A façade laboratory measures how glazing, blinds and diffusers pass daylight on into a room. Its lamp and ceiling mirror throw a fixed beam straight down. It needs an imaging goniophotometer: a machine that sets the sample at any angle to that beam, while the laboratory's own luminance camera records where the transmitted light goes. Real façade panes must fit, as well as small test discs.

One machine is wanted, made to order for this laboratory and set up in its dark room, which is dry and heated. Two people load it. It runs unattended through long series of angles, behind a door with a safety switch. Any stop or loss of power must leave every axis held.

The camera weighs 1.1 kg, has a fish-eye lens and mounts on a 1/4-20 UNC thread.

The maker is a small special-machine builder. It turns, mills, welds, saws, cuts and forms sheet, and paints; outside suppliers cast, mould, grind, plate, harden and sell drives and controls.

| Need | Target or limit |
|---|---|
| Panes | 400, 500, 850, 1200 or 1400 mm wide; 500 to 1400 mm long; up to 40 mm thick |
| Small samples | discs 220 mm across, up to 10 mm thick |
| Sample mass | 50 kg |
| Measured field | 150 mm across, staying in the beam at all angles |
| Angle of incidence | 0 to 90°, at 10°/s |
| Turn of sample in its plane | full turn, at 20°/s |
| Transmitted light recorded | all round, to 75° from the normal, in at most 8 pictures |
| Distance from field to where the light is imaged | at least 650 mm |
| Error of any angle | 0.2° |
| Loading | stays put with the whole sample's weight on its outer edge |
| Room | 4.2 m wide, 3.0 m high |
| Mass without sample | 500 kg |
| Supply | 230 V, 1800 W |

**Design reasoning**

**What the beam and the pane demand**

The beam is fixed, so the sample's tilt is the angle of incidence. The tilt axis and the sample's own axis must cross in the measured face, or the field wanders out of the beam. Behind the sample nothing may stand in the light out to 75°.

A 1400 mm square pane has a half diagonal of 990 mm, which sets the scale of everything that turns. At 50 kg it weighs 490 N. The worst load comes in loading: that weight on a rim 1250 mm from the axis gives 613 N m.

**Open in the middle**

A turntable on a central shaft would put its hub in the transmitted light. The sample therefore turns in a large ring, 2500 mm outside, which tilts between two posts. A single post would save floor, but about 300 kg of ring, rotors and pane at 1.31 m is 3.9 kN m. That would lean a 90 mm square tube with 3 mm walls by about 1°, five times the allowed error.

The left post stands 220 mm behind the axis, so that the screen's drive swings past it. The ring can thus stand upright one way only, which is all the beam needs.

**One screen, six pictures**

The camera needs a white surface to look at. A closed pyramid of six faces would leave it no place to look in from. One triangular face is enough if it turns about the sample's normal. Its top edge lies 940 mm out and is 1086 mm wide: 543/940 is the tangent of 30°, so six steps of 60° close the circle. The edge is 92 mm below the sample face, 84.4° from the normal. The tip is 1200 mm down and the slope 49.7°, so the nearest point of the screen is 1200 × cos 49.7° = 776 mm from the field's middle, and 719 mm from its edge.

The screen is 2 mm 5052 aluminium, cut, bent once and painted white. Its spine and crossbar are bonded on, so no screw shows on the sloping face. The camera and two steel trim weights opposite balance it.

**A ring that resists twist**

Held at two points, the ring twists under everything it carries. A closed box, 47 × 102 mm with 3 mm walls and a 6 mm bottom, is about 150 times stiffer in torsion than the same section left open. It is S235, laser-cut in segments, rolled and welded; fingers along the top edge place the wall. For one machine no mould or forged ring is worth making.

Welding pulls such a box out of flat, so the tracks do not sit on it. They sit on an 8 mm aluminium floor screwed underneath, with a shim at each of 24 screws. The trunnion blocks are welded last, on one mandrel through both.

**Tilting and holding 300 kg**

Ring, rotors and pane have an inertia of about ½ × 300 × 1.15² = 200 kg m². Reaching 10°/s in 0.3 s takes 200 × 0.58 = 116 N m; imbalance adds an estimated 80. A 3.2 N m servo on a 120:1 planetary gearbox gives 3.2 × 120 × 0.88 = 338 N m, limited to the gearbox's 300, with 480 at peak. That peak puts about 82 MPa in the keyed 32 mm end of the 42CrMo4 trunnion. Self-aligning pillow blocks on 50 mm seats accept the welded frame's errors, and a disc coupling takes what lining up leaves, an estimated 0.7° in a disc pack made for 1°.

The motor's brake holds 3.2 × 120 = 384 N m plus some gearbox friction, less than the 613 N m of loading. A 16 mm pin therefore locks the ring level, 231 mm behind the axis, and carries 613/0.231 = 2.7 kN, of the 55 it bears in single shear. Since it can be forgotten, it must become a spring bolt, held out by a solenoid only while the drives are on. Off level it finds no hole and the brake alone could slip, so a lamp must show the loaders that it is in. The bolt's guide, spring and solenoid, and the switch for the lamp, have to be worked out. Safety switches trip 1° past each end of the range; polyurethane buffers follow within another degree.

**Two rotors on V-tracks**

Sample and screen turn independently about one axis. A solid slewing ring of only 40 × 50 mm steel section, 2.2 m across, weighs 109 kg, and two are needed. Hardened V-tracks in quadrants, above and below the floor, weigh 32 kg together. Each rotor has eight V-wheels: two on concentric studs set its centre, six on eccentric studs take up the play.

**Turned by a cord**

The drive pulley presses on the outside of the loop, so a toothed belt would need teeth on both faces and taller slots through the ring's walls. A 6 mm polyurethane cord with an aramid core needs only a plain groove. That groove is three layers of laser-cut aluminium quadrants with staggered joints, the middle layer narrower.

The sample's cord runs at radius 1179 mm and its pulley at 57: 20.7:1, or 207:1 with the 10:1 gearbox. Rotor and pane, about 65 kg m², ask 65 × 1.16 = 75 N m to reach 20°/s in 0.3 s. A pane 50 mm off centre adds 25 N m. The 400 W drive is set to 150 N m, with 220 at peak. Drawn to 160 N, the cord should slip near 230 N m, an estimate to be tested. At 220 its tight side carries 160 + 220/1.179/2 = 253 N, against a working load of 300.

A cord creeps: 1 % over a turn is 3.6°. Each rotor's angle is therefore read from a magnetic scale round its own cord ring.

**Holding panes and discs**

Two steel angles, 40 × 50 × 5 mm, bolt into an aluminium frame at six spacings, one for discs and five for the panes. With 245 N at the middle of each they sag 1 mm; aluminium would sag three. Rubber beds bring the pane's lower face on to the axes. Sliding dogs stop its ends, and padded spindles hold it down when upright. Discs lie on a plate under two spring strips.

A diaphragm bounds the field. Light that leaves its edge at 75° is 75 + 5 × tan 75° = 94 mm from the middle when it passes the underside of whatever carries the diaphragm. The plate is therefore open to 188 mm, and the two strips that take its place under a pane stand 94 mm out; at 90 mm either would hide about 1 %. The diaphragm is 1 mm thick, and a straight edge would hide 3 % all round, so its hole is turned to widen downward by 4 mm a side.

**Leads**

The rotors' motor leads are tied to the ring, loop over the trunnions and run down the posts to keyed sockets behind the base. The camera's lead leaves at the screen's tip, on the turning axis, into a loose coil on the floor.

**Assembly and service**

The base is welded and painted first. Floor, tracks and sample rotor are built up on blocks, the box is lowered over them, and the screen rotor is raised from below. The ring is then hoisted on to the posts, and the arms, drives, screen and holder follow. Cords are cut and spliced in place, so a new one needs no dismantling of the ring.

**Check against the brief**

| Target | Verdict |
|---|---|
| Panes, discs | met; up to 44 mm thick |
| 50 kg | rails and drives carry it by calculation: 125 MPa with the ring upright and all of it on one rail, against 235 for S235; 196 of 300 N m in tilt, 100 of 150 in turn; V-wheels to be tested |
| Field stays in the beam | met; the axes cross in the sample's face |
| Incidence 0 to 90°, 10°/s | motion met, -10 to 90°, and 3000 rpm / 120 allows 150°/s; light partly missed, see below |
| Full turn, 20°/s | met, ±180°; 3000 rpm / 207 allows 87°/s |
| Light to 75°, 8 pictures | six pictures, reach 84.4°; met for panes, missed in part for discs, see below |
| 650 mm | met, 719 mm from the field's edge |
| 0.2° | to be tested; in tilt, backlash 0.05° and coupling 0.04° are known |
| Weight on the rim | missed as long as the pin can be forgotten; with it in, the ring holds |
| Held at a stop | missed for the sample if its cord breaks, see below; otherwise to be tested, all three motors have brakes |
| Room | met: 3.7 m with cable loops, 2.64 m high |
| 500 kg | met by estimate, 390 kg; to be weighed |
| 230 V, 1800 W | met: at their peak limits the drives give 480 × 0.175 + 2 × 220 × 0.35 = 238 W, and the 24 V supply 120 W, which leaves over 1400 W for losses |
| Two people load it | not shown: a 50 kg pane must go over a ring 1.44 m high and be laid 0.55 m in from its edge; a lifting aid has to be worked out before release |
| Long unattended series | not shown; the life of cords, V-wheels and looped leads has to be worked out from their makers' data |
| Camera's thread | met, a 1/4-20 UNC screw reaches 6 mm into it; has the buyer's camera a hole for the bracket's 4 mm pin? |

The trade-offs, what stays open, and what must change:

- With a disc, the rails' upright legs shade the incoming beam from 48° where it crosses them. The disc must then be turned on its plate, so that the beam runs along the rails. Rails set for a 400 mm pane shade a thin one from 73°, and a pane cannot be turned between them. Beyond 86° the frame itself shades the field. So discs and panes up to 850 mm wide must be clamped low on cross-bars, to be worked out for 50 kg, between rails set for 1400 mm. Does the buyer need light beyond 86°?
- Below a disc, the rails' flanges hide about an eighth of the field at 75° across the rails, and none along them. So the diaphragm's strips, stiffened along their outer edges, must carry discs too. Their stiffening, and what holds a disc down on them, have to be worked out with the cross-bars.
- Changing pane width means taking off the dogs and moving rails and shims.
- The rotors' brakes hold only through their cords. If the sample's breaks with the ring upright, the pane can swing, so a spring-applied brake of well over 25 N m must grip that rotor directly. Where it grips, and how it is released, have to be worked out. The screen's rotor is balanced to 0.2 N m by calculation. Whether the friction of its wheels holds that must be tested with the cord off; if not, it needs such a brake too.
- Cords and pulleys are open, so the dark room, with its door switch, is the guard. Someone could be shut in with them, so once the door has been open, the safety relay lets the drives start only if a reset button inside was pressed and the door shut within the next 20 s. The button comes with the cabinet and goes on the room's wall, out of reach from the doorway and with the whole room in sight.

The model below doesn't have the bolt and its lamp, the sample rotor's brake, the cross-bars and stiffened strips, or the lifting aid; I hold its release for them, and for the buyer's answers on light beyond 86° and on the camera's pin hole.

design.py (build123d, millimetres) builds the pieces and their assembly, and ends with product, the parts list, where each made piece names the folder of its shop programs. Its other words: bodies: what moves as one, the first standing still; joins: how the copies of a body hold; joints: a tree, each at 0 in the pose drawn; stops: copies that meet at the end of a range; couples: gears, screws, belts and cables; cables: drawn only; order: each copy with the way it comes from, and how far; show: about six seconds of the product at work; prop: only held or worked on; carries: the load of its use; yearly: how many are made in a year; spec: the ratings, loads, sizes and flows of such a product; drives: what moves each axis; tools: tool points with their payload. Part 1 of 5:

FILE: design.py
"""Three-axis imaging goniophotometer: a tilting ring with a sample rotor and a screen rotor, each turned by a cord."""

import math
from collections import defaultdict, namedtuple
from types import SimpleNamespace

from build123d import *


AXIS_Z = 1385
TILT = 17.5
SAMPLE_TURN = 63
SCREEN_TURN = 29

# Metric threads, and the sizes of ISO screws, nuts and washers
PITCH = {3: 0.5, 4: 0.7, 5: 0.8, 6: 1, 8: 1.25, 10: 1.5, 12: 1.75, 16: 2}
CLEAR = {3: 3.4, 4: 4.5, 5: 5.5, 6: 6.6, 8: 9, 10: 11, 12: 13.5}
CAP_HEAD = {3: (5.5, 2.5), 4: (7, 3), 5: (8.5, 4), 6: (10, 5), 8: (13, 6), 10: (16, 8), 12: (18, 10)}  # across, key
HEXAGON = {5: (8, 3.5, 4.7), 6: (10, 4, 5.2), 8: (13, 5.3, 6.8), 10: (16, 6.4, 8.4), 16: (24, 10, 14.8)}  # across flats, head, nut
WASHER = {6: (6.4, 12, 1.6), 8: (8.4, 16, 1.6), 10: (10.5, 20, 2), 16: (17, 30, 3)}
SINK = {4: 8.96, 6: 13.44}  # ISO 10642
LEAD = 0.5  # lead-in chamfers
VENT = 6  # vents of welded hollows
SHIM = 3  # as drawn; each shim is cut from the sheet, 0.5 to 6, that its welded frame calls for
SPRING_PIN, SPRING_PIN_L, SPRING_PIN_WALL = 5, 20, 1  # ISO 8752

# Base
TUBE, TUBE_CORNER = 90, 6
TUBE_WALL = 3
FOOT_X, FOOT_Y = 1310, 700
BASE_TOP = 155
CROSS_X = 745
LEFT_POST_Y = 220  # behind the tilt axis, so that the screen drive swings past it
BRACE = 80
BRACE_RUN = FOOT_X - TUBE - CROSS_X
BRACE_NOTCH, NOTCH_ROOT = BRACE / 2 - TUBE_WALL, 5
END_CAP, END_CAP_T = 87, 3
SLEEVE_D, SLEEVE_HOLE, SLEEVE_BORE, SLEEVE_L, SLEEVE_THREAD = 24.7, 25, 17, 95, 28
FOOT_PAD, FOOT_HEIGHT = 70, 180
SOCKET_X, SOCKET_Z, SOCKET_PITCH = 875, 105, 45
SOCKET_BRACKET_H, SOCKET_SHELL = 60, 32
SOCKETS = ("Encoder", "Power", "Power", "Encoder", "Switch", "Scale", "Camera", "Power", "Encoder", "Switch", "Scale", "Limit", "Limit", None, "Stop")
EARTH_PLACE = SOCKETS.index(None)
# Thread, barrel, poles and the key's angle: no plug mates with a socket of another kind
SOCKET_KINDS = {"Power": (20, 23, 6, 0), "Encoder": (20, 23, 12, 100), "Switch": (16, 12, 4, 45), "Scale": (16, 12, 8, 45), "Limit": (16, 12, 12, 45), "Camera": (16, 12, 8, 0), "Stop": (16, 12, 5, 135)}

# Post heads; pillow blocks to the sizes of UCP210
PILLOW_H, PILLOW_L, PILLOW_A, PILLOW_E, PILLOW_G = 57.2, 206, 60, 159, 21
PILLOW_SLOT, PILLOW_TOP, PILLOW_BODY, PILLOW_SEAT = (25, 20), 114, 36, 90
PILLOW_BORE, PILLOW_B, PILLOW_SHORT, PILLOW_BO, PILLOW_RIM = 50, 51.6, 19, 24, 62.5
GRUB_ANGLES, GRUB_FROM_END = (30, 150), 9
HEAD_T, HEAD_HALF, HEAD_BACK = 20, 110, 20
HEAD_TOP = AXIS_Z - PILLOW_H
POST_L = HEAD_TOP - HEAD_T - BASE_TOP
GUSSET_T, GUSSET_L, GUSSET_H, GUSSET_X = 8, 230, 140, 28
BRACKET_X, BRACKET_T, BRACKET_W, BRACKET_UP, BRACKET_CORNER = 1490, 20, 170, 70, 20
BRACKET_SCREWS, BRACKET_HOLE = (-75, -56, 56, 75), 12
COUPLING_X, COUPLING_D, COUPLING_L, COUPLING_FLANGE, COUPLING_PACK = 1350, 104, 114, 10, 4
COUPLING_HUB, COUPLING_TUBE = (64, 50), (84, 72)  # a hub: across, long; the spacer tube: outside, bore
CAM_T, CAM_HUB, CAM_LOBE, CAM_SPAN = 12, 26, 80, 120  # the span in degrees
CAM_SLIT, CAM_EAR, CAM_SCREW = 4, (40, 12), 31  # a cam's clamp; its ears: reach, thickness
CAM_HELD = (38, 32)  # two holes by which a cam is screwed down to be bored
CAM_TRIP, CAM_RELEASE = 1, 3  # a switch drops out so many degrees past the working range, when its cam's edge is so far past its middle
LIMIT_X, LIMIT_GAP, SHELF = (1367, 1393), 2, (50, 40, 8)  # the two limit switches and their shelf
TILT_RANGE = (-10, 90)  # the working range, from level

# End stops and loading lock of the tilt axis: two lugs on the ring, two buffers on the left post
TILT_LUG_ANGLE, TILT_LUG_T, TILT_LUG_REACH, TILT_LUG_KNEE, TILT_LUG_HEEL = 10, 20, 100, 35, 10
TILT_LUG_Y = FOOT_X * math.tan(math.radians(TILT_LUG_ANGLE))  # where a lug meets its buffer
BUFFER_R, BUFFER_H, BUFFER_PLATE, BUFFER_STUD = 20, 30, 3, 16
TILT_STOPS = (-math.degrees(math.asin((PILLOW_H - BUFFER_H + BUFFER_R) / TILT_LUG_Y)), 92)
LOCK_AT, LOCK_Z, LOCK_GAP, LOCK_BRACKET_W, LOCK_PARKED = 80, 35, 9.5, 60, (80, -100)

# Ball lock pin
LOCK_D = 16  # pin diameter
LOCK_GRIP = 50  # grip length, shoulder to balls
LOCK_TIP = 14.5  # length past the grip
LOCK_BALL = 6  # ball diameter
LOCK_OVER = 19  # across the balls, locked
LOCK_SHOULDER = 22  # shoulder diameter
LOCK_ST = 3  # shoulder thickness
LOCK_HL = 50  # handle length
LOCK_HW = 23  # handle width
LOCK_HH = 20  # handle height
LOCK_BUTTON = 12  # button diameter
LOCK_TRAVEL = 4.5  # button travel

# Trunnions, measured outward from the face of their block
BLOCK_FACE, BLOCK_T, BLOCK_W = 1250, 25, 130.5
PILOT_D, PILOT_L = 30, 8
FLANGE_D, FLANGE_T, FLANGE_CIRCLE = 100, 14, 76
SHOULDER_D, SHOULDER_L = 58, FOOT_X - PILLOW_SHORT - BLOCK_FACE
SEAT_END, DRIVE_END, DRIVE_D = 100, 152, 32
KEY_W, KEY_H, KEY_L, KEY_DEPTH, KEY_AT = 10, 8, 45, 5, 127  # DIN 6885
DOWEL, DOWEL_L, DOWEL_PLAY = 8, 24, 0.3  # ISO 2338
SLIP = 0.02  # a close fit's play, taken off the shaft
PRESS, SEAT_PRESS = 0.02, 0.01  # how much a reamed or bored hole is under size, and a bearing's shaft over

# Tilting ring: a welded box and a screwed floor
RING_R, LIP_R, RING_TOP, RING_BOTTOM = 1250, 1150, 50, -63
TOP_T, OUTER_T = 3, 3
INNER_R, INNER_T, BAR_T, NUT_BAR_T = 1203, 3, 6, 8
FLOOR_R, FLOOR_OUT, FLOOR_T = 1105, 1243, 8  # 4 clear of the welded outer wall
FLOOR_TOP = RING_BOTTOM + FLOOR_T
BOX_BOTTOM = FLOOR_TOP + SHIM
FLOOR_SHIM, MANDREL_WINDOW = (26, 40), 36
BOX_IN, BOX_OUT = INNER_R + INNER_T + 0.1, RING_R - OUTER_T - 0.1
BOLT_R = 1230
JOINT = 9  # the first joint between quadrants, degrees from +x
BLOCK_SPAN = 3  # degrees to each side of a trunnion block
FINGER_STEP, FINGER_GAP = 1.5, 17  # degrees, mm
FLOOR_SCREWS = [12.5 + 15 * k for k in range(6)]
CORD_SLOT = 14
SWITCH = (18, 30, 10)
SWITCH_HOLES, SWITCH_ANGLE, LEAD_ANGLE = 18, 70, 2  # the sensors' leads rise inside the ring, so many degrees further on
FLOOR_GROMMET = SimpleNamespace(r=1189, hole=20, panel=FLOOR_T)
TOP_GROMMET = SimpleNamespace(r=1193, hole=12, panel=TOP_T)
GROMMET_LIP, GROMMET_BARB = 2, 0.8
FLAG_V, FLAG_GAP = 30, 2
KEY_HOLE, KEY_HOLE_ANGLE = 12, 50  # in the floor, under the screws of the upper cord ring

# V-tracks and V-wheels
TRACK_APEX, TRACK_KEEL, TRACK_OUT, TRACK_H, TRACK_BLADE = 1090, 1108, 1125, 12, 6
TRACK_BOLT_R = (TRACK_KEEL + TRACK_OUT) / 2
TRACK_SCREWS = [5 + 10 * k for k in range(9)]
TRACK_STAGGER, TRACK_SEAT = 40, 5.5
REGISTER, REGISTER_L, REGISTER_ANGLES = 6, 20, (2, TRACK_STAGGER - 2, TRACK_STAGGER + 2, 88)  # dowels behind both tracks, to each side of every joint
VEE_Z = TRACK_H - TRACK_BLADE / 2
WHEEL_D, WHEEL_W, WHEEL_ROOT, WHEEL_DROP, WHEEL_JOURNAL, ECCENTRIC = 46, 16, 19, 9, 18, 1
WHEEL_R = TRACK_APEX - WHEEL_ROOT - SLIP  # six eccentric studs of each rotor take this play up and preload its wheels
STUD_HOLE, CARRIAGE_T = 10.2, 10
UPPER_SPREAD, LOWER_SPREAD = 1.9, 3  # degrees from a carriage's middle to its wheels
CARRIAGE_LEG, CARRIAGE_L, CARRIAGE_BOLT_V, CARRIAGE_BOLT_Z = 65, 100, 30, 16
LOWER_CARRIAGE, LOWER_CARRIAGE_SCREW = (60, 150), 20
CARRIAGE_SHIM = (84, 24)

# Cord rings: two cheeks and a narrower core, laid up from quadrants
CHEEK_T, CORE_T, CORD_RING_W, GROOVE_DEPTH, CORD_D = 6, 8, 35, 9, 6
RING_SCREW_STEP, RING_SCREW_IN = 5, 13  # degrees; from the inner edge
RING_STAGGER, RING_PINS = (15, 45, 75), (15, 45, 75)  # degrees: the first joint of each layer; the pins in a quadrant
SPLICE_SCREWS = [RING_SCREW_STEP * (k - 1.5) for k in range(4)]
UPPER = SimpleNamespace(inner=1150, z=0, tab=1100, flag=1138, standoff=40, tape=7440, travel=[-180, 180])
LOWER = SimpleNamespace(inner=1195, z=-104, tab=1145, flag=1178, standoff=25, tape=7720, travel=[-150, 210])
CORD_RING_HALF = CHEEK_T + CORE_T / 2
TAB_T, TAB_ROOT, TAB_W = 6, 50, 130
TAPE_W, TAPE_T, TAPE_GLUE = 5, 1.3, 0.05  # the magnetic scale round each cord ring
READER, READER_HOLES, READER_GAP = (10, 36, 16), 24, 1  # its read head
STANDOFF_FLATS, STANDOFF_THREAD = 5.5, 6

# Rotor frames
BAR_W, BAR_H, BAR_WALL, BAR_MITRE = 40, 60, 3, 22.5
SQUARE, CORNER = 835, 1118  # from the axis to the middles of the bars and of the corner pieces
SQUARE_Z = RING_TOP - BAR_H / 2
STRUT_W, STRUT_H, STRUT_WALL, STRUT_GAP = 20, 40, 2, 5
STRUT_PLATE, STRUT_PLATE_T, STRUT_SCREWS = 56, 8, (36, 30)
CHORD_V, CHORD_HALF, CHORD_MITRE = 680, 965, 35
CHORD_TOP = LOWER.z + CORD_RING_HALF
BEAM_U = 960
CORNER_PLATE = (90, 24)
SPACER, SPACER_PLAY = {5: (10, 2), 6: (12, 2.5), 8: (20, 5)}, 0.5  # tube and wall for each screw
ACCESS = 16  # lets a screw head into a chord

# Sample holder
RAIL_W, RAIL_H, RAIL_V, RAIL_Z, RAIL_BOLT_OUT = 40, 50, 125, -10, 14
RAIL_T = 5
BED, BED_T, BED_START, BED_L = (30, 20), 5, 230, 500  # the rubber angles in which a pane lies, with its face on the axes
PANES, PANE_PLAY = (400, 500, 850, 1200, 1400), 2  # the widths for which the rails bolt on; the dogs take any length from 500 to 1400
PANE_RAILS = [width / 2 + PANE_PLAY + BED_T + RAIL_T for width in PANES]
RAIL_PLACES = [v + RAIL_BOLT_OUT for v in (RAIL_V, *PANE_RAILS)]
RAIL_BOLT_V = RAIL_PLACES[0]
RAIL_LUG, RAIL_LUG_T, RAIL_LUG_EYE, RAIL_SHIM = (64, 54), 6, 24, 2
PEG_IN, PEG_HOLE = 37, 6.2  # a screw's tip pegs each lug against turning
INSERT_D, INSERT_L, INSERT_THREAD = 12, 38, 15
DOG_W, DOG_THROAT, DOG_NOSE, DOG_LEG, DOG_TAIL, DOG_SPACER = 20, 50, 12, 20, (84, 42), 6  # the clamps that hold panes
DOG_PITCH, DOG_EDGE, DOG_BOLT_Z, DOG_PARKED, DOG_STEPS = 30, 10, 30, 706, 17
DOG_PAD, DOG_GRIP = (44, 3), 10  # the rubber on a dog's face: high, thick; from the pane's end to the spindle
SPINDLE_L, SPINDLE_PAD = 60, (16, 6)
BEARER_W, BEARER_H, BEARER_END, BEARER_U = 10, 15, 10, 340
STRINGER_W, STRINGER_V, STRINGER_PIN_ANGLE, STRINGER_PIN_L, STRINGER_PIN_PROUD = 30, 109, 65, 4, 0.8  # in use, its inner edge clears light at 75 degrees
PLATE, PLATE_T, PLATE_OPENING, PLATE_SCREW = 232, 4, 188, 105
SAMPLE_D, SAMPLE_T = 220, 10
DIAPHRAGM_T, APERTURE, APERTURE_FLARE, PIN_ANGLE, PIN_PLAY, PIN_L = 1, 150, 4, 35, 0.3, 12
STRIP_W, STRIP_V, STRIP_SCREW, STRIP_SLOT = 22, 105, 12, 9

# Screen, stays and camera
SCREEN_U, SCREEN_TIP, SCREEN_HALF, SCREEN_T = 940, -1200, 543, 2
SCREEN_RISE = CHORD_TOP + SCREEN_T - SCREEN_TIP
SCREEN_SLOPE = math.degrees(math.atan2(SCREEN_RISE, SCREEN_U))
SCREEN_SLANT = math.hypot(SCREEN_RISE, SCREEN_U)
SCREEN_POINT, SCREEN_FLANGE = 10, 30
SCREEN_BOLTS = [250 * k for k in range(-2, 3)]
SPINE, SPINE_WALL, SPINE_START, SPINE_END, SPINE_NOTCH = 20, 2, 25, 1400, 42
STAY_D, STAY_WALL, STAY_FLAT, STAY_EYE, STAY_RISE = 25, 1.5, 45, 15, 37.5
STAY_TOP_V, EAR_V, EAR_W, EAR_EYE, EAR_RELIEF = 610, 158, 60, 26, 4
LUG_U, LUG_W, LUG_EYE, TIE_ROD_V = 972, 44, 34, 75
CLAMP_AT, CLAMP_W, CLAMP_H, CLAMP_T, CLAMP_BOLT = 0.26, 64, 18, 20, 23
TIE_ROD_W, TIE_ROD_T = 18, 6
CAMERA, LENS, CAMERA_AT, CAMERA_PIN = (100, 66, 66), (52, 50), 55, 14
CAMERA_BRACKET_W, CAMERA_BOLT_V, CAMERA_BOLT_X = 66, 20, 12
BEAM_TIES = [130 + 40 * k for k in range(5)]
TRIM_WEIGHT, TRIM_ANGLES = (20, 0.5), (150, 210)  # under the lower cord ring: thickness, degrees past its screws

# Drive arms: u runs out along an arm, v across it
ARM_ANGLE, ARM_T, ARM_ROOT = 36, 8, 1205
SAMPLE_ARM = SimpleNamespace(tip=1860, far=-230, idler=(1720, -200), web=580, web_pitch=170)
SCREEN_ARM = SimpleNamespace(tip=1970, far=-165, idler=(1910, -135), web=680, web_pitch=200)
ARM_BOLTS = (-9, -4, 1, 5.5)  # degrees from the arm's axis
ARM_NEAR, ARM_FAR = (145, 88), -230  # the near edge at the root and at the tip, the far edge at the root
ARM_KNEES = (1400, 1660)
ARM_WINDOW = [(-50, -45), (-170, -74), (-315, -45), (-150, 35)]  # from the tip
MOTOR_U, GUIDE_AT = 1400, (1335, -165)
TENSION_SLOT, TENSION_SLOT_END, ROD_OUT, ROD_SPARE = 240, 22, 15, 55
EARTH_AT = (1275, -205)  # on the sample arm
WEB_START, WEB_V, WEB_SLANT, WEB_SCREW_X = 1256, 80, 3.5, 8
WEB_SLOTS, WEB_DASHES = (45, 6, 13, 140), (12, 3, 25.5, 28)  # length, width, from the bend, pitch
ANCHOR, ANCHOR_T, ANCHOR_L, ANCHOR_SCREW, ANCHOR_NOTCH, ROD_Z = (30, 40), 6, 60, (15, 22.5), 31, 18
SLIDE_T, SLIDE_HEEL, SLIDE_BORE, SPIGOT_SHORT = 20, 95, 20, 0.5  # under the screen's tension idler
PULLEY_R, TENSION_R, GUIDE_R = 57, 81, 46  # to the middle of the cord
PULLEY_W, PULLEY_RIM, GROOVE_FLOOR, GROOVE_ANGLE = 18, 4, 2.5, 36
HUB_D, HUB_TOP, NOSE_D, NOSE_TOP, SET_SCREWS = 50, 45, 25, 54, (26, 38)
RING_KEY_W, RING_KEY_L, RING_KEY_DEPTH, RING_KEY_HUB, RING_KEY_Z = 6, 32, 3.5, 2.8, 35.5  # DIN 6885; its middle over the cord
AXLE_D, AXLE_COLLAR, AXLE_STEP, AXLE_END = 30, 17, 11, -9
IDLER_BEARING, SHAFT_BEARING = (12, 32, 10, 18.4), (20, 42, 12, 26.4)  # 6201 and 6004: bore, outside, width, inner ring
IDLER_SHOULDER = 28
SHAFT_CLIP, BORE_CLIP = (11.5, 1.1, 1), (33.7, 1.3, 1.2)  # DIN 471 12 and DIN 472 32: groove, its width, ring
DROP = UPPER.z - LOWER.z
HOUSING_D, HOUSING_FLANGE, HOUSING_FLANGE_T, HOUSING_CIRCLE, HOUSING_BORE = 80, 112, 8, 96, 37
HEAD_POCKET, KEY_WAY_D, KEY_WAY_ANGLE = (11, 6.5), 6, 22.5  # for the gearbox's screws and the set screws' key
SHAFT_HUB, SHAFT_TOP, SHAFT_HUB_END, SHAFT_NECK, SHAFT_SOCKET = 34, NOSE_TOP, 4, 25, 40
SHAFT_RELIEF = (26.5, 4)  # the groove in which the hub's keyway runs out
PILOT_PLAY = 0.5

# Servo motors and planetary gearboxes, from the gearbox's mounting face backward
TILT_DRIVE = SimpleNamespace(square=120, round=115, gear=175, adapter=53, motor=177, pilot=90, spigot=6, shoulder=(40, 7), circle=120, bolt=8, shaft=DRIVE_D, reach=70,
                             motor_pilot=110, motor_circle=130, motor_bolt=8, motor_flange=12, motor_shaft=19, sockets=75, ratio=120)
RING_DRIVE = SimpleNamespace(square=80, round=80, gear=30, adapter=24, motor=115, pilot=60, spigot=3, shoulder=(25, 4), circle=70, bolt=6, shaft=20, reach=40,
                             motor_pilot=70, motor_circle=90, motor_bolt=5, motor_flange=8, motor_shaft=14, sockets=95, ratio=10)
PLUG_V, PLUG_SEAT, PLUG_RISE, PLUG_REACH = 19, 5, 30, 70  # M23
PLUGS = ("Power plug", "Encoder plug")
STOP_AT, STOP_TURN, STOP_BOX, STOP_DOME, STOP_STROKE = (1579, -1353), -35, 80, 86, 5
POWER_D, SIGNAL_D, SWITCH_LEAD_D, STOP_LEAD_D = 11, 5, 3.5, 8
TIE_W, TIE_T, POST_TIE_Z = 4.8, 1.3, 702
HOLDER_R, HOLDER_Z, HOLDER_BORE = 1190, 42, 26
HOLDER_ANGLES = (22, 8, 197, 172, 4, 187)
TALL_HOLDER_AT, TALL_HOLDER_Z = (-1680, 40), 73
LOW_HOLDER_Y, LOW_HOLDER_Z = -92, 18  # on the right head
LEAD_CLIP_BORE, LEAD_CLIP_Z, FLOOR_CLIPS, WALL_CLIPS = 8, 6, (1162, 1214), (-28, 28)  # for the sensors' leads: radii on and under the floor, heights on the inner wall
TOP_CLIP_R, TOP_CLIPS = 1222, ((-6, 0, 5), (174,))  # degrees
COUPLER_D, COUPLER_L, COUPLER_BELOW = 18, 40, 20
CLIP_Z, CHORD_CLIPS, SPINE_CLIPS = 4.5, (-800, -250, 250, 800), (60, 700, 1250)
TERMINAL_T, TERMINAL_L, TERMINAL_Z = 0.8, 20, 2.8
TOOTHED_WASHER = (5.3, 10, 0.6)  # DIN 6798 A


# ---------------------------------------------------------------- helpers

Bore = namedtuple("Bore", "at along d depth kind blind sink pitch", defaults=("plain", False, 0, 0))  # kind: plain, tap or ream
Fold = namedtuple("Fold", "t radius legs angles")  # a bent strip: its flats, and the bends between them
DOWN, UP = (0, 0, -1), (0, 0, 1)
ON_BASE = (Align.CENTER, Align.CENTER, Align.MIN)
HANGING = (Align.CENTER, Align.CENTER, Align.MAX)
FLIP = Rot(180, 0, 0)


def sin(a):
    return math.sin(math.radians(a))


def cos(a):
    return math.cos(math.radians(a))


def tan(a):
    return math.tan(math.radians(a))


def polar(r, a):
    return r * cos(a), r * sin(a)


def turn(a):
    return Rot(0, 0, a)


def facing(at, z, x=None):
    return Location(Plane(at, x_dir=x, z_dir=z))


def four(x, y):
    return [(sx * x, sy * y) for sx, sy in ((1, 1), (-1, 1), (-1, -1), (1, -1))]


def crosswise(circle):
    return [polar(circle / 2, 45 + 90 * k) for k in range(4)]


def core_size(hole):
    """The drill for a tapped hole."""
    return round(hole.d - (hole.pitch or PITCH[hole.d]) + 0.001, 1)


def core_depth(hole):
    """How far the full diameter of a blind tapped hole's drill goes."""
    return hole.depth + 3 * PITCH[hole.d]


def drill(holes):
    """Cuts the holes into the part being built; a blind one ends in the drill's point."""
    for hole in holes:
        rim = [(0, 0), (hole.sink / 2, 0), (hole.d / 2, (hole.sink - hole.d) / 2)] if hole.sink else [(0, 0), (hole.d / 2, 0)]
        rim.append((hole.d / 2, hole.depth))
        if hole.blind and hole.kind == "tap":
            rim += [(core_size(hole) / 2, hole.depth), (core_size(hole) / 2, core_depth(hole))]
        elif hole.blind and hole.kind == "ream":
            rim += [(hole.d / 2 - 0.1, hole.depth), (hole.d / 2 - 0.1, hole.depth + 1)]
        rim.append((0, rim[-1][1] + hole.blind * rim[-1][0] / tan(59)))
        add(facing(hole.at, hole.along) * Solid.revolve(half_section(rim), 360, Axis.Z), mode=Mode.SUBTRACT)


def half_section(points):
    """The face that a turned piece is revolved from: (radius, z) points."""
    return Face(Wire.make_polygon([(r, 0, z) for r, z in points]))


def broken(points, size=LEAD):
    """A profile in which every corner with a third number is chamfered by that many sizes."""
    out = []
    for before, point, after in zip([points[-1], *points], points, [*points[1:], points[0]]):
        if len(point) == 2:
            out.append(point)
            continue
        for other in (before, after):
            part = size * point[2] / math.dist(point[:2], other[:2])
            out.append((point[0] + (other[0] - point[0]) * part, point[1] + (other[1] - point[1]) * part))
    return out


def sector(inner, outer, start, end):
    with BuildSketch() as face:
        with BuildLine():
            a, b = CenterArc((0, 0), outer, start, end - start), CenterArc((0, 0), inner, start, end - start)
            Line(a @ 0, b @ 0)
            Line(a @ 1, b @ 1)
        make_face()
    return face.sketch


def box_section(w, h, wall, corner=0):
    with BuildSketch() as face:
        if corner:
            RectangleRounded(w, h, corner)
            RectangleRounded(w - 2 * wall, h - 2 * wall, corner - wall, mode=Mode.SUBTRACT)
        else:
            Rectangle(w, h)
            Rectangle(w - 2 * wall, h - 2 * wall, mode=Mode.SUBTRACT)
    return face.sketch


def angle_section(w, h, wall):
    with BuildSketch() as face:
        Polygon((0, 0), (w, 0), (w, wall), (wall, wall), (wall, h), (0, h), align=None)
    return face.sketch


def sawn(section, start, end, mitres=(0, 0)):
    """A length of stock along z; a mitre leans its cut toward +z on the +x side."""
    with BuildPart() as bar:
        extrude(Pos(0, 0, start - TUBE) * section, amount=end - start + 2 * TUBE, dir=UP)
        split(bisect_by=Plane((0, 0, start), z_dir=(-sin(mitres[0]), 0, cos(mitres[0]))), keep=Keep.TOP)
        split(bisect_by=Plane((0, 0, end), z_dir=(-sin(mitres[1]), 0, cos(mitres[1]))), keep=Keep.BOTTOM)
    return bar.part


def leg_frames(fold):
    """Where each flat of a bent strip starts: x along it, its underside at z = 0. The first lies on the origin."""
    frames = [Location()]
    for leg, angle in zip(fold.legs, fold.angles):
        centre = fold.t + fold.radius if angle > 0 else -fold.radius
        frames.append(frames[-1] * Pos(leg, 0, centre) * Rot(0, -angle, 0) * Pos(0, 0, -centre))
    return frames


def fold_section(fold):
    """The cross-section of a bent strip, in the XZ plane."""
    frames, edges = leg_frames(fold), []
    for z in (0, fold.t):
        for k, (frame, leg) in enumerate(zip(frames, fold.legs)):
            a, b = (frame * Pos(0, 0, z)).position, (frame * Pos(leg, 0, z)).position
            edges.append(Edge.make_line(a, b))
            if k < len(fold.angles):
                edges.append(Edge.make_tangent_arc(b, b - a, (frames[k + 1] * Pos(0, 0, z)).position))
    for end in (frames[0], frames[-1] * Pos(fold.legs[-1], 0, 0)):
        edges.append(Edge.make_line(end.position, (end * Pos(0, 0, fold.t)).position))
    return Face(Wire.combine(edges)[0])


def through_leg(fold, leg, x, y, d, **more):
    """A hole through one flat of a bent strip, from its top."""
    frame = leg_frames(fold)[leg]
    return Bore(tuple((frame * Pos(x, y, fold.t)).position), tuple(-Plane(frame).z_dir), d, fold.t, **more)


def threads(holes):
    """The tapped holes of a bought unit, as the product lists them."""
    return [{"male": False, "d": h.d, "pitch": h.pitch or PITCH[h.d], "from": h.at, "to": tuple(Vector(h.at) + Vector(h.along) * h.depth)} for h in holes if h.kind == "tap"]


# ---------------------------------------------------------------- base

LONG_HALF = FOOT_X + TUBE / 2
CROSS_HALF = FOOT_Y - TUBE / 2
BRACE_L = BRACE_RUN / cos(45)
LONG_BEAM_HOLES = [Bore((0, s * TUBE / 2, e * FOOT_X), (0, -s, 0), SLEEVE_HOLE, TUBE_WALL) for s in (1, -1) for e in (1, -1)] + [Bore((0, -TUBE / 2, 0), (0, 1, 0), VENT, TUBE_WALL)]
CROSS_BEAM_HOLES = [Bore((0, -TUBE / 2, 0), (0, 1, 0), VENT, TUBE_WALL)]
POST_HOLES = [Bore((0, TUBE / 2, TUBE), (0, -1, 0), VENT, TUBE_WALL)]
BRACE_HOLES = [Bore((-BRACE / 2, 0, BRACE_L / 2), (1, 0, 0), VENT, TUBE_WALL)]


def make_long_beam():
    with BuildPart() as beam:
        add(sawn(box_section(TUBE, TUBE, TUBE_WALL, TUBE_CORNER), -LONG_HALF, LONG_HALF))
        drill(LONG_BEAM_HOLES)
    return beam.part


def make_cross_beam():
    with BuildPart() as beam:
        add(sawn(box_section(TUBE, TUBE, TUBE_WALL, TUBE_CORNER), -CROSS_HALF, CROSS_HALF))
        drill(CROSS_BEAM_HOLES)
    return beam.part


def make_post():
    with BuildPart() as post:
        add(sawn(box_section(TUBE, TUBE, TUBE_WALL, TUBE_CORNER), 0, POST_L))
        drill(POST_HOLES)
    return post.part


def make_side_brace():
    with BuildPart() as brace:
        add(sawn(box_section(BRACE, BRACE, TUBE_WALL, TUBE_CORNER), 0, BRACE_L, (-45, 45)))
        drill(BRACE_HOLES)
    return brace.part


def make_inner_brace():
    """Its foot is notched over the edge of a cross beam."""
    with BuildPart() as brace:
        add(sawn(box_section(BRACE, BRACE, TUBE_WALL, TUBE_CORNER), -BRACE_NOTCH, BRACE_L, (0, 45)))
        with BuildSketch(Plane.XZ) as notch:
            Polygon((0, 0), (-BRACE, -BRACE), (BRACE, -BRACE), align=None)
            fillet(notch.vertices().sort_by(Axis.Y)[-1], NOTCH_ROOT)
        extrude(amount=BRACE, both=True, mode=Mode.SUBTRACT)
        drill(BRACE_HOLES)
    return brace.part


def make_end_cap():
    with BuildPart() as cap:
        with BuildSketch():
            RectangleRounded(END_CAP, END_CAP, TUBE_CORNER - 1)
        extrude(amount=END_CAP_T)
    return cap.part


SLEEVE_RIM = broken([(SLEEVE_BORE / 2, -SLEEVE_L), (SLEEVE_D / 2, -SLEEVE_L, 2), (SLEEVE_D / 2, 0, 2), (8, 0), (8, -SLEEVE_THREAD), (SLEEVE_BORE / 2, -SLEEVE_THREAD)])


def make_foot_sleeve():
    with BuildPart() as sleeve:
        revolve(half_section(SLEEVE_RIM), Axis.Z)
    return sleeve.part


def make_foot():
    with BuildPart() as foot:
        revolve(half_section([(0, 0), (FOOT_PAD / 2, 0), (FOOT_PAD / 2, 6), (FOOT_PAD / 2 - 6, 12), (14, 19), (8, 20), (8, FOOT_HEIGHT - 1), (7, FOOT_HEIGHT), (0, FOOT_HEIGHT)]), Axis.Z)
        with BuildSketch(Plane.XY.offset(19)):
            RegularPolygon(17 / 2, 6, major_radius=False)
        extrude(amount=10)
    return foot.part


# The head plates lie with their tops at z = 0 and the bearing's middle over the origin; x points away from the ring.
PILLOW_BOLTS = [Bore((0, s * PILLOW_E / 2, 0), DOWN, 16, HEAD_T, "tap") for s in (1, -1)]
BRACKET_MIDDLE = BRACKET_X - BRACKET_T / 2 - FOOT_X
BUFFER_Y = TILT_LUG_Y * cos(TILT_STOPS[0])
LEFT_HEAD_HOLES = PILLOW_BOLTS + [Bore((BRACKET_MIDDLE, y, 0), DOWN, BRACKET_HOLE, HEAD_T) for y in BRACKET_SCREWS] + [
    Bore((0, -BUFFER_Y, 0), DOWN, 8, HEAD_T, "tap"), Bore((*LOCK_PARKED, 0), DOWN, LOCK_OVER + 0.5, HEAD_T)]
SHELF_HOLES = [Bore((x - FOOT_X - TUBE / 2, s * SWITCH_HOLES / 2, 0), DOWN, 3, SHELF[2], "tap") for x in LIMIT_X for s in (1, -1)]


def make_left_head():
    back, out = -LEFT_POST_Y - TUBE / 2, BRACKET_X - FOOT_X
    with BuildPart() as head:
        with BuildSketch() as outline:
            Polygon((-TUBE / 2, back - HEAD_BACK), (TUBE / 2, back - HEAD_BACK), (TUBE / 2, back + TUBE), (out - 2 * BRACKET_T, -BRACKET_W / 2), (out, -BRACKET_W / 2), (out, BRACKET_W / 2),
                    (TUBE / 2, HEAD_HALF), (-TUBE / 2, HEAD_HALF), align=None)
            fillet(outline.vertices(), TUBE_CORNER)
        extrude(amount=-HEAD_T)
        drill(LEFT_HEAD_HOLES)
    return head.part


def make_right_head():
    with BuildPart() as head:
        with BuildSketch():
            RectangleRounded(TUBE, 2 * HEAD_HALF, TUBE_CORNER)
        extrude(amount=-HEAD_T)
        drill(PILLOW_BOLTS)
    return head.part


def make_switch_shelf():
    """It is welded to the right post, gauged from the top of the head."""
    with BuildPart() as shelf:
        with BuildSketch() as outline:
            Rectangle(*SHELF[:2], align=(Align.MIN, Align.CENTER))
            fillet(outline.vertices().group_by(Axis.X)[-1], 3)
        extrude(amount=-SHELF[2])
        drill(SHELF_HOLES)
    return shelf.part


def make_gusset():
    with BuildPart() as gusset:
        with BuildSketch():
            Polygon((0, 0), (0, -GUSSET_H), (15, -GUSSET_H), (GUSSET_L, -15), (GUSSET_L, 0), align=None)
        extrude(amount=GUSSET_T)
    return gusset.part


# A buffer stops the ring from 10 degrees a second, with the drive's 480 N m behind it, within 1.8 degrees; the screen cord is then still clear of the post.
HIGH_BUFFER = (Rot(TILT_STOPS[1], 0, 0) * Pos(0, -TILT_LUG_Y, -RING_TOP - BUFFER_R)).position  # the middle of its dome, from the tilt axis
BUFFER_POST_L = round(LEFT_POST_Y - TUBE / 2 - HIGH_BUFFER.Y - BUFFER_H + BUFFER_R)
BUFFER_POST_HOLES = [Bore((0, 0, BUFFER_POST_L), DOWN, 8, BUFFER_STUD + 4, "tap", True)]


def make_buffer_post():
    with BuildPart() as post:
        Cylinder(BUFFER_R, BUFFER_POST_L, align=ON_BASE)
        drill(BUFFER_POST_HOLES)
    return post.part


# For loading, the lock pin goes through this bracket into the rear lug and holds the ring level: 490 N on the rim put 2.7 kN on it.
LOCK_BRACKET_HOLES = [Bore((0, LOCK_Z, TILT_LUG_T), DOWN, LOCK_D, TILT_LUG_T)]


def make_lock_bracket():
    with BuildPart() as bracket:
        with BuildSketch():
            with Locations((0, LOCK_Z)):
                Rectangle(LOCK_BRACKET_W, PILLOW_H + LOCK_Z, align=(Align.CENTER, Align.MAX))
                Circle(LOCK_BRACKET_W / 2)
        extrude(amount=TILT_LUG_T)
        drill(LOCK_BRACKET_HOLES)
    return bracket.part


# The gearbox bracket lies about the tilt axis, with its outer face at z = 0 and its foot toward -y.
# It is lined up with a dial gauge: its shim is peeled to the trunnion's height within 0.05, the pillow block's slots bring the trunnion within 1 sideways,
# and the bracket, which carries only the drive, is moved in the head's wide holes to within 0.2.
BRACKET_DOWN = PILLOW_H - SHIM
BRACKET_FOOT_HOLES = [Bore((x, -BRACKET_DOWN, -BRACKET_T / 2), (0, 1, 0), 10, 22, "tap", True) for x in BRACKET_SCREWS]


def make_gearbox_bracket():
    with BuildPart() as bracket:
        with BuildSketch() as outline:
            with Locations((0, -BRACKET_DOWN)):
                Rectangle(BRACKET_W, BRACKET_DOWN + BRACKET_UP, align=(Align.CENTER, Align.MIN))
            fillet(outline.vertices().group_by(Axis.Y)[-1], BRACKET_CORNER)
            Circle(TILT_DRIVE.pilot / 2, mode=Mode.SUBTRACT)
        extrude(amount=-BRACKET_T)
        chamfer(bracket.faces().sort_by(Axis.Z)[-1].inner_wires()[0].edges(), LEAD)
        with Locations(*crosswise(TILT_DRIVE.circle)):
            Hole(CLEAR[TILT_DRIVE.bolt] / 2)
        drill(BRACKET_FOOT_HOLES)
    return bracket.part


def make_bracket_shim():
    with BuildPart() as shim:
        with BuildSketch():
            RectangleRounded(BRACKET_T, BRACKET_W, 2)
            with Locations(*[(0, y) for y in BRACKET_SCREWS]):
                Circle(CLEAR[10] / 2, mode=Mode.SUBTRACT)
        extrude(amount=SHIM)
    return shim.part


SOCKET_FOLD = Fold(4, 4, (110, SOCKET_PITCH * (len(SOCKETS) + 1), 110), (90, 90))
SOCKET_HOLES = [through_leg(SOCKET_FOLD, 1, SOCKET_PITCH * (k + 1), 0, **({"d": SOCKET_KINDS[kind][0], "kind": "tap", "pitch": 1.5} if kind else {"d": CLEAR[5]})) for k, kind in enumerate(SOCKETS)]


def make_socket_bracket():
    with BuildPart() as bracket:
        extrude(fold_section(SOCKET_FOLD), amount=SOCKET_BRACKET_H / 2, both=True)
        drill(SOCKET_HOLES)
    return bracket.part


# Each end of the tilt range has a cam and a switch. The switch sees its cam all through the working range, and drops out where the cam ends, as it does if cam or lead is lost.
# A cam is turned on the trunnion until its switch drops out 1 degree past the range, and clamped. A degree is 1.4 on its rim; the buffers follow 0.8 and 1 degree later.
CAM_EAR_FACE = CAM_SLIT / 2 + CAM_EAR[1]
CAM_HOLES = [Bore((-CAM_SCREW, CAM_EAR_FACE, -CAM_T / 2), (0, -1, 0), CLEAR[6], CAM_EAR[1]), Bore((-CAM_SCREW, -CAM_EAR_FACE, -CAM_T / 2), (0, 1, 0), 6, CAM_EAR[1], "tap")]
CAM_HOLDS = [Bore((CAM_HELD[0], s * CAM_HELD[1], 0), DOWN, CLEAR[6], CAM_T) for s in (1, -1)]
CAM_TURNS = [-90 - end - side * (CAM_TRIP - math.degrees(CAM_RELEASE / CAM_LOBE) - CAM_SPAN / 2) for end, side in zip(TILT_RANGE, (-1, 1))]


def cam_outline(bore):
    with BuildSketch() as outline:
        Circle(CAM_HUB)
        add(sector(CAM_HUB - 1, CAM_LOBE, -CAM_SPAN / 2, CAM_SPAN / 2))
        Rectangle(CAM_EAR[0], 2 * CAM_EAR_FACE, align=(Align.MAX, Align.CENTER))
        Circle(bore / 2, mode=Mode.SUBTRACT)
    return outline.sketch


def make_limit_cam():
    with BuildPart() as cam:
        extrude(cam_outline(DRIVE_D), amount=CAM_T, dir=DOWN)
        drill([Bore((0, 0, 0), DOWN, DRIVE_D, CAM_T, sink=DRIVE_D + 2 * LEAD), *CAM_HOLES, *CAM_HOLDS])
        Box(CAM_EAR[0], CAM_SLIT, CAM_T, align=(Align.MAX, Align.CENTER, Align.MAX), mode=Mode.SUBTRACT)
    return cam.part


# ---------------------------------------------------------------- tilting ring

# The pilot alone centres a trunnion, one dowel with play clocks it, and the six screws carry the torque by friction, 850 N m.
FLANGE_SCREWS = [polar(FLANGE_CIRCLE / 2, 60 * k) for k in range(6)]
FLANGE_DOWEL = polar(FLANGE_CIRCLE / 2, 30)
FLANGE_HOLES = [Bore((*p, FLANGE_T), DOWN, CLEAR[10], FLANGE_T) for p in FLANGE_SCREWS] + [Bore((*FLANGE_DOWEL, FLANGE_T), DOWN, DOWEL + DOWEL_PLAY, FLANGE_T)]
BLOCK_HOLES = [Bore((*p, 0), DOWN, 10, BLOCK_T, "tap") for p in FLANGE_SCREWS] + [Bore((*FLANGE_DOWEL, 0), DOWN, DOWEL - PRESS, BLOCK_T, "ream")]
BLOCK_Y = (BOX_BOTTOM + BAR_T, RING_TOP - TOP_T)


def trunnion_rim(driven):
    """The driven trunnion locates the ring against its shoulder; the idle one stands 2 clear, and its end takes the limit cams."""
    pilot, seat, shoulder = (PILOT_D - SLIP) / 2, (PILLOW_BORE - SLIP) / 2, SHOULDER_L - (0 if driven else 2)
    end = [((DRIVE_D - SLIP) / 2, SEAT_END), ((DRIVE_D - SLIP) / 2, DRIVE_END, 2), (0, DRIVE_END)]
    return broken([(0, -PILOT_L), (pilot, -PILOT_L, 2), (pilot, 0), (FLANGE_D / 2, 0, 1), (FLANGE_D / 2, FLANGE_T, 2), (SHOULDER_D / 2, FLANGE_T),
                   (SHOULDER_D / 2, shoulder, 1), (seat, shoulder), (seat, SEAT_END, 2), *end])


def make_drive_trunnion():
    with BuildPart() as trunnion:
        revolve(half_section(trunnion_rim(True)), Axis.Z)
        drill(FLANGE_HOLES)
        with BuildSketch(Plane((0, DRIVE_D / 2 - KEY_DEPTH, KEY_AT), x_dir=UP, z_dir=(0, 1, 0))):
            SlotOverall(KEY_L, KEY_W)
        extrude(amount=KEY_H, mode=Mode.SUBTRACT)
    return trunnion.part


def make_idle_trunnion():
    with BuildPart() as trunnion:
        revolve(half_section(trunnion_rim(False)), Axis.Z)
        drill(FLANGE_HOLES)
    return trunnion.part


def make_trunnion_block():
    with BuildPart() as block:
        with BuildSketch():
            with Locations((0, BLOCK_Y[0])):
                Rectangle(BLOCK_W, BLOCK_Y[1] - BLOCK_Y[0], align=(Align.CENTER, Align.MIN))
            Circle(PILOT_D / 2, mode=Mode.SUBTRACT)
        extrude(amount=-BLOCK_T)
        chamfer(block.faces().sort_by(Axis.Z)[-1].inner_wires()[0].edges(), LEAD)
        drill(BLOCK_HOLES)
    return block.part


TILT_LUG_HOLES = [Bore((LOCK_AT, LOCK_Z, TILT_LUG_T / 2), DOWN, LOCK_D, TILT_LUG_T)]


def make_tilt_lug():
    """It stands out from the ring's wall along x."""
    with BuildPart() as lug:
        with BuildSketch() as outline:
            Polygon((0, -RING_TOP), (TILT_LUG_HEEL, -RING_TOP), (TILT_LUG_KNEE, BUFFER_R), (TILT_LUG_REACH, BUFFER_R), (TILT_LUG_REACH, RING_TOP), (0, RING_TOP), align=None)
            fillet(outline.vertices().filter_by_position(Axis.X, TILT_LUG_KNEE, TILT_LUG_REACH), TILT_LUG_T / 2)
        extrude(amount=TILT_LUG_T / 2, both=True)
        drill(TILT_LUG_HOLES)
    return lug.part


def cord_radius(ring):
    return ring.inner + CORD_RING_W - GROOVE_DEPTH + CORD_D / 2


def cord_slots(radius):
    """The angles, from +x, between which the sample cord passes through a wall of that radius."""
    cord, slots = cord_radius(UPPER), []
    for side, (u, v), r in ((1, (MOTOR_U, 0), PULLEY_R), (-1, GUIDE_AT, GUIDE_R)):
        leaves = ARM_ANGLE + math.degrees(math.atan2(v, u) + side * math.acos((cord + r) / math.hypot(u, v)))
        slots.append(sorted(round(leaves - side * math.degrees(math.acos(cord / (radius + e * CORD_SLOT * 0.6))), 1) for e in (1, -1)))
    return slots


def top_plate(arm):
    """A quadrant, notched for the fingers of the outer wall. One kind takes an arm, the other lies over a trunnion block and lets the sensors' leads out."""
    fingers = [FINGER_STEP * (k + 0.5) for k in range(round(90 / FINGER_STEP))]
    with BuildPart() as plate:
        with BuildSketch():
            add(sector(LIP_R, RING_R, 0, 90))
            with Locations(*[turn(a) * Pos(RING_R, 0) for a in fingers if arm or abs(a - 90 + JOINT) > BLOCK_SPAN]):
                Rectangle(2 * OUTER_T + 0.4, FINGER_GAP, mode=Mode.SUBTRACT)
            if arm:
                with Locations(*[polar(BOLT_R, ARM_ANGLE - JOINT + a) for a in ARM_BOLTS]):
                    Circle(CLEAR[8] / 2, mode=Mode.SUBTRACT)
            else:
                with Locations(polar(TOP_GROMMET.r, SWITCH_ANGLE + LEAD_ANGLE)):
                    Circle(TOP_GROMMET.hole / 2, mode=Mode.SUBTRACT)
        extrude(amount=TOP_T)
    return plate.part


def make_arm_top_plate():
    return top_plate(True)


def make_plain_top_plate():
    return top_plate(False)


LONG_WALL, SHORT_WALL = 90 + JOINT - BLOCK_SPAN, 90 - JOINT - BLOCK_SPAN


def outer_wall(span, slots=()):
    with BuildPart() as wall:
        extrude(Pos(0, 0, RING_BOTTOM) * sector(RING_R - OUTER_T, RING_R, 0, span), amount=RING_TOP - RING_BOTTOM, dir=UP)
        with Locations(*[turn(FINGER_STEP * k) * Pos(RING_R, 0, RING_TOP) for k in range(round(span / FINGER_STEP) + 1)]):
            Box(4 * OUTER_T, FINGER_GAP, 2 * TOP_T, mode=Mode.SUBTRACT)
        for a, b in slots:
            extrude(sector(BOLT_R, RING_R + 1, a - BLOCK_SPAN, b - BLOCK_SPAN), amount=CORD_SLOT / 2, both=True, mode=Mode.SUBTRACT)
    return wall.part


def make_long_wall():
    return outer_wall(LONG_WALL)


def make_slotted_wall():
    return outer_wall(LONG_WALL, cord_slots(RING_R))


def make_short_wall():
    return outer_wall(SHORT_WALL)


# Windows are (from angle, to angle, height). The mandrel on which the trunnion blocks are welded passes through one, the sample cord through two.
MANDREL_WINDOWS = [(*[90 - JOINT + s * math.degrees(MANDREL_WINDOW / 2 / INNER_R) for s in (-1, 1)], MANDREL_WINDOW)]
CORD_WINDOWS = [(a - JOINT, b - JOINT, CORD_SLOT) for a, b in cord_slots(INNER_R)]


def inner_wall(windows):
    with BuildPart() as wall:
        extrude(Pos(0, 0, BOX_BOTTOM) * sector(INNER_R, INNER_R + INNER_T, 0, 90), amount=RING_TOP - TOP_T - BOX_BOTTOM, dir=UP)
        for a, b, height in windows:
            extrude(sector(INNER_R - 1, BOLT_R, a, b), amount=height / 2, both=True, mode=Mode.SUBTRACT)
    return wall.part


def make_inner_wall():
    return inner_wall(MANDREL_WINDOWS)

def make_slotted_inner_wall():
    return inner_wall(CORD_WINDOWS)


BOTTOM_BAR_HOLES = [Bore((*polar(BOLT_R, a), BAR_T), DOWN, 6, BAR_T, "tap") for a in FLOOR_SCREWS]
NUT_BAR_HOLES = [Bore((*polar(BOLT_R, a), NUT_BAR_T), DOWN, 8, NUT_BAR_T, "tap") for a in ARM_BOLTS]


def make_bottom_bar():
    with BuildPart() as bar:
        extrude(sector(BOX_IN, BOX_OUT, 0, 90), amount=BAR_T, dir=UP)
        drill(BOTTOM_BAR_HOLES)
    return bar.part


def make_nut_bar():
    with BuildPart() as bar:
        extrude(sector(BOX_IN, BOX_OUT, ARM_BOLTS[0] - 2, ARM_BOLTS[-1] + 2), amount=NUT_BAR_T, dir=UP)
        drill(NUT_BAR_HOLES)
    return bar.part


def reader_radius(ring):
    return ring.inner + CORD_RING_W + TAPE_GLUE + TAPE_T + READER_GAP + READER[0] / 2


FLOOR_HOLES = [Bore((*polar(BOLT_R, a), 0), UP, CLEAR[6], FLOOR_T, sink=SINK[6]) for a in FLOOR_SCREWS] + [
    Bore(tuple((turn(SWITCH_ANGLE) * Pos(r, s * pitch / 2, 0)).position), UP, 3, FLOOR_T, "tap")
    for ring in (UPPER, LOWER) for r, pitch in ((ring.flag, SWITCH_HOLES), (reader_radius(ring), READER_HOLES)) for s in (1, -1)]
# The tracks' ground backs are pushed against these dowels. Both ends of a track joint bear on one floor quadrant, and the tracks in turn line the quadrants up.
REGISTER_HOLES = [Bore((*polar(TRACK_OUT + REGISTER / 2, a), FLOOR_T), DOWN, REGISTER - PRESS, FLOOR_T, "ream") for a in REGISTER_ANGLES]


def make_floor():
    with BuildPart() as floor:
        with BuildSketch():
            add(sector(FLOOR_R, FLOOR_OUT, 0.01, 89.99))
            with Locations(*[polar(TRACK_BOLT_R, a) for a in TRACK_SCREWS]):
                Circle(CLEAR[6] / 2, mode=Mode.SUBTRACT)
            with Locations(polar(FLOOR_GROMMET.r, SWITCH_ANGLE + LEAD_ANGLE)):
                Circle(FLOOR_GROMMET.hole / 2, mode=Mode.SUBTRACT)
            with Locations(polar(UPPER.inner + RING_SCREW_IN, KEY_HOLE_ANGLE)):
                Circle(KEY_HOLE / 2, mode=Mode.SUBTRACT)
        extrude(amount=FLOOR_T)
        drill(FLOOR_HOLES + REGISTER_HOLES)
    return floor.part


def make_floor_shim():
    """One at each screw keeps the floor flat under the welded box."""
    with BuildPart() as shim:
        with BuildSketch():
            RectangleRounded(*FLOOR_SHIM, 2)
            Circle(CLEAR[6] / 2, mode=Mode.SUBTRACT)
        extrude(amount=SHIM)
    return shim.part


LOWER_TRACK_HOLES = [Bore((*polar(TRACK_BOLT_R, a), 0), DOWN, 6, TRACK_H, "tap") for a in TRACK_SCREWS]


def track(side):
    """A bought, hardened quadrant with a 90 degree V on its inner edge; it stands on z = 0 or hangs from it."""
    tip, blade = 0.7, TRACK_H - TRACK_BLADE
    rim = [(TRACK_KEEL, 0), (TRACK_OUT, 0), (TRACK_OUT, TRACK_H), (TRACK_APEX + TRACK_BLADE / 2, TRACK_H), (TRACK_APEX + tip, VEE_Z + tip),
           (TRACK_APEX + tip, VEE_Z - tip), (TRACK_APEX + TRACK_BLADE / 2, blade), (TRACK_KEEL, blade)]
    with BuildPart() as segment:
        revolve(turn(0.003) * half_section([(r, side * z) for r, z in rim]), Axis.Z, 89.994)
        if side > 0:
            with Locations(*[(*polar(TRACK_BOLT_R, a), TRACK_H) for a in TRACK_SCREWS]):
                CounterBoreHole(CLEAR[6] / 2, 5.5, TRACK_H - TRACK_SEAT, TRACK_H)
        else:
            drill(LOWER_TRACK_HOLES)
    return segment.part


def make_upper_track():
    return track(1)


def make_lower_track():
    return track(-1)


# ---------------------------------------------------------------- rotors

RING_SCREWS = [RING_SCREW_STEP * (k + 0.5) for k in range(90 // RING_SCREW_STEP)]


def layer_holes(ring, thickness, tapped=False):
    """Spring pins line the three layers up."""
    middle = ring.inner + RING_SCREW_IN
    return [Bore((*polar(middle, a), thickness), DOWN, SPRING_PIN, thickness) for a in RING_PINS] + [Bore((*polar(middle, a), thickness), DOWN, 5, thickness, "tap") for a in RING_SCREWS if tapped]


def ring_layer(ring, width, thickness, tapped=False):
    with BuildPart() as layer:
        with BuildSketch():
            add(sector(ring.inner, ring.inner + width, 0.01, 89.99))
            if not tapped:
                with Locations(*[polar(ring.inner + RING_SCREW_IN, a) for a in RING_SCREWS]):
                    Circle((CLEAR[5] + 0.5) / 2, mode=Mode.SUBTRACT)
        extrude(amount=thickness)
        drill(layer_holes(ring, thickness, tapped))
    return layer.part


def make_upper_cheek():
    return ring_layer(UPPER, CORD_RING_W, CHEEK_T)


def make_upper_core():
    return ring_layer(UPPER, CORD_RING_W - GROOVE_DEPTH, CORE_T)


def make_upper_tapped_cheek():
    return ring_layer(UPPER, CORD_RING_W, CHEEK_T, True)


def make_lower_cheek():
    return ring_layer(LOWER, CORD_RING_W, CHEEK_T)


def make_lower_core():
    return ring_layer(LOWER, CORD_RING_W - GROOVE_DEPTH, CORE_T)


def make_lower_tapped_cheek():
    return ring_layer(LOWER, CORD_RING_W, CHEEK_T, True)


def make_splice_plate():
    """It bridges a joint of the lower cord ring's top cheek."""
    with BuildPart() as plate:
        with BuildSketch():
            add(sector(LOWER.inner, LOWER.inner + CORD_RING_W, SPLICE_SCREWS[0] - 0.5, SPLICE_SCREWS[-1] + 0.5))
            with Locations(*[polar(LOWER.inner + RING_SCREW_IN, a) for a in SPLICE_SCREWS]):
                Circle((CLEAR[5] + 0.5) / 2, mode=Mode.SUBTRACT)
        extrude(amount=TAB_T)
    return plate.part


TRIM_HOLES = [Bore((*polar(LOWER.inner + RING_SCREW_IN, s * RING_SCREW_STEP / 2), 0), DOWN, CLEAR[5], TRIM_WEIGHT[0]) for s in (1, -1)]


def make_trim_weight():
    """It hangs on two screws of the lower cord ring. Two of them and the camera balance the screen to 0.2 N m."""
    thickness, past = TRIM_WEIGHT
    with BuildPart() as weight:
        extrude(sector(LOWER.inner, LOWER.inner + CORD_RING_W - GROOVE_DEPTH, -RING_SCREW_STEP / 2 - past, RING_SCREW_STEP / 2 + past), amount=thickness, dir=DOWN)
        drill(TRIM_HOLES)
    return weight.part


def flag_hole(ring):
    return [Bore((ring.flag, FLAG_V, TAB_T), DOWN, 8, TAB_T, "tap")]


def tab_holes(ring):
    """Drilled from the middle of the welded frame; their play lets the cord ring be clocked true on its wheels."""
    return [Bore((*polar(ring.inner + RING_SCREW_IN, s * RING_SCREW_STEP / 2), TAB_T), DOWN, CLEAR[5] + 0.5, TAB_T) for s in (1, -1)] + flag_hole(ring)


def ring_tab(ring):
    """Carries a cord ring by two of its screws, and takes the reference flag."""
    end = ring.inner + CORD_RING_W - 4
    with BuildPart() as tab:
        with BuildSketch() as outline:
            half = [(ring.tab, TAB_ROOT / 2), (ring.inner - 5, TAB_W / 2), (end, TAB_W / 2)]
            Polygon(*[(x, -y) for x, y in half], *half[::-1], align=None)
            fillet(outline.vertices(), 5)
        extrude(amount=TAB_T)
        drill(tab_holes(ring))
    return tab.part


def make_upper_tab():
    return ring_tab(UPPER)


def make_lower_tab():
    return ring_tab(LOWER)


# Bars lie along z, with x pointing away from the rotor's axis and y along it.
def wall_hole(screw, for_spacer):
    return SPACER[screw][0] + SPACER_PLAY if for_spacer else CLEAR[screw]


def across_bar(y, z, screw, spacer_side):
    """A screw's two holes; a spacer goes in through one of them, so that the screw cannot crush the bar."""
    return [Bore((s * BAR_W / 2, y, z), (-s, 0, 0), wall_hole(screw, s == spacer_side), BAR_WALL + 1) for s in (1, -1)]


BAR_HALF, CORNER_HALF = CORNER / cos(45) - SQUARE, SQUARE / cos(45) - CORNER
RAIL_BOLT_Z = RAIL_Z + RAIL_H / 2
STRUT_BOLTS = [hole for z, y in four(STRUT_SCREWS[0] / 2, STRUT_SCREWS[1] / 2) for hole in across_bar(y, z, 6, -1)]
RAIL_BAR_HOLES = STRUT_BOLTS + [hole for v in RAIL_PLACES for s in (1, -1) for hole in (
    *across_bar(RAIL_BOLT_Z - SQUARE_Z, s * v, 6, 1), Bore((-BAR_W / 2, RAIL_BOLT_Z - SQUARE_Z, s * (v - PEG_IN)), (1, 0, 0), PEG_HOLE, BAR_WALL))] + [
    Bore((0, -BAR_H / 2, s * BEARER_U), (0, 1, 0), 4, BAR_WALL, "tap") for s in (1, -1)]
BEARER_SCREWS = [v - RAIL_V + STRIP_V for v in PANE_RAILS]
BEARER_PARKED = BEARER_SCREWS[2]
SIDE_BAR_HOLES = STRUT_BOLTS + [Bore((0, -BAR_H / 2, s * BEARER_PARKED), (0, 1, 0), 4, BAR_WALL, "tap") for s in (1, -1)]
# The holes for the carriages are drilled once the frames are welded.
CORNER_HOLES = [hole for s in (1, -1) for hole in across_bar(CARRIAGE_BOLT_Z - SQUARE_Z, s * CARRIAGE_BOLT_V, 8, -1)]
CHORD_ANGLE = math.degrees(math.asin(CHORD_V / WHEEL_R))  # where a chord passes under its carriage
CHORD_SCREWS = [s * WHEEL_R * cos(CHORD_ANGLE) + e * LOWER_CARRIAGE_SCREW for s in (1, -1) for e in (1, -1)]
CHORD_HOLES = STRUT_BOLTS + [Bore((0, s * BAR_H / 2, z), (0, -s, 0), d, BAR_WALL) for z in CHORD_SCREWS for s, d in ((1, CLEAR[8]), (-1, ACCESS))]


def frame_bar(half, mitre, holes):
    with BuildPart() as bar:
        add(sawn(box_section(BAR_W, BAR_H, BAR_WALL), -half, half, (-mitre, mitre)))
        drill(holes)
    return bar.part


def make_rail_bar():
    return frame_bar(BAR_HALF, BAR_MITRE, RAIL_BAR_HOLES)


def make_side_bar():
    return frame_bar(BAR_HALF, BAR_MITRE, SIDE_BAR_HOLES)


def make_corner_bar():
    return frame_bar(CORNER_HALF, BAR_MITRE, CORNER_HOLES)


def make_chord():
    return frame_bar(CHORD_HALF, -CHORD_MITRE, CHORD_HOLES)


UPPER_STRUT_L = UPPER.inner - STRUT_GAP - SQUARE - BAR_W / 2 - STRUT_PLATE_T
LOWER_STRUT_L = LOWER.inner - STRUT_GAP - CHORD_V - BAR_W / 2 - STRUT_PLATE_T
BEAM_HALF = CHORD_V - BAR_W / 2
STRUT_PLATE_HOLES = [Bore((*p, STRUT_PLATE_T), DOWN, 6, STRUT_PLATE_T, "tap") for p in four(STRUT_SCREWS[0] / 2, STRUT_SCREWS[1] / 2)]


def down_beam(places, spacer_side):
    return [Bore((0, s * STRUT_H / 2, z), (0, -s, 0), wall_hole(5, s == spacer_side), STRUT_WALL) for z in places for s in (1, -1)]


SCREEN_BEAM_HOLES = down_beam(SCREEN_BOLTS, -1)
CAMERA_BEAM_HOLES = down_beam((CAMERA_BOLT_V, -CAMERA_BOLT_V), 1)


def slim_tube(start, end, holes=()):
    with BuildPart() as tube:
        add(sawn(box_section(STRUT_W, STRUT_H, STRUT_WALL), start, end))
        drill(holes)
    return tube.part


def make_upper_strut():
    return slim_tube(0, UPPER_STRUT_L)
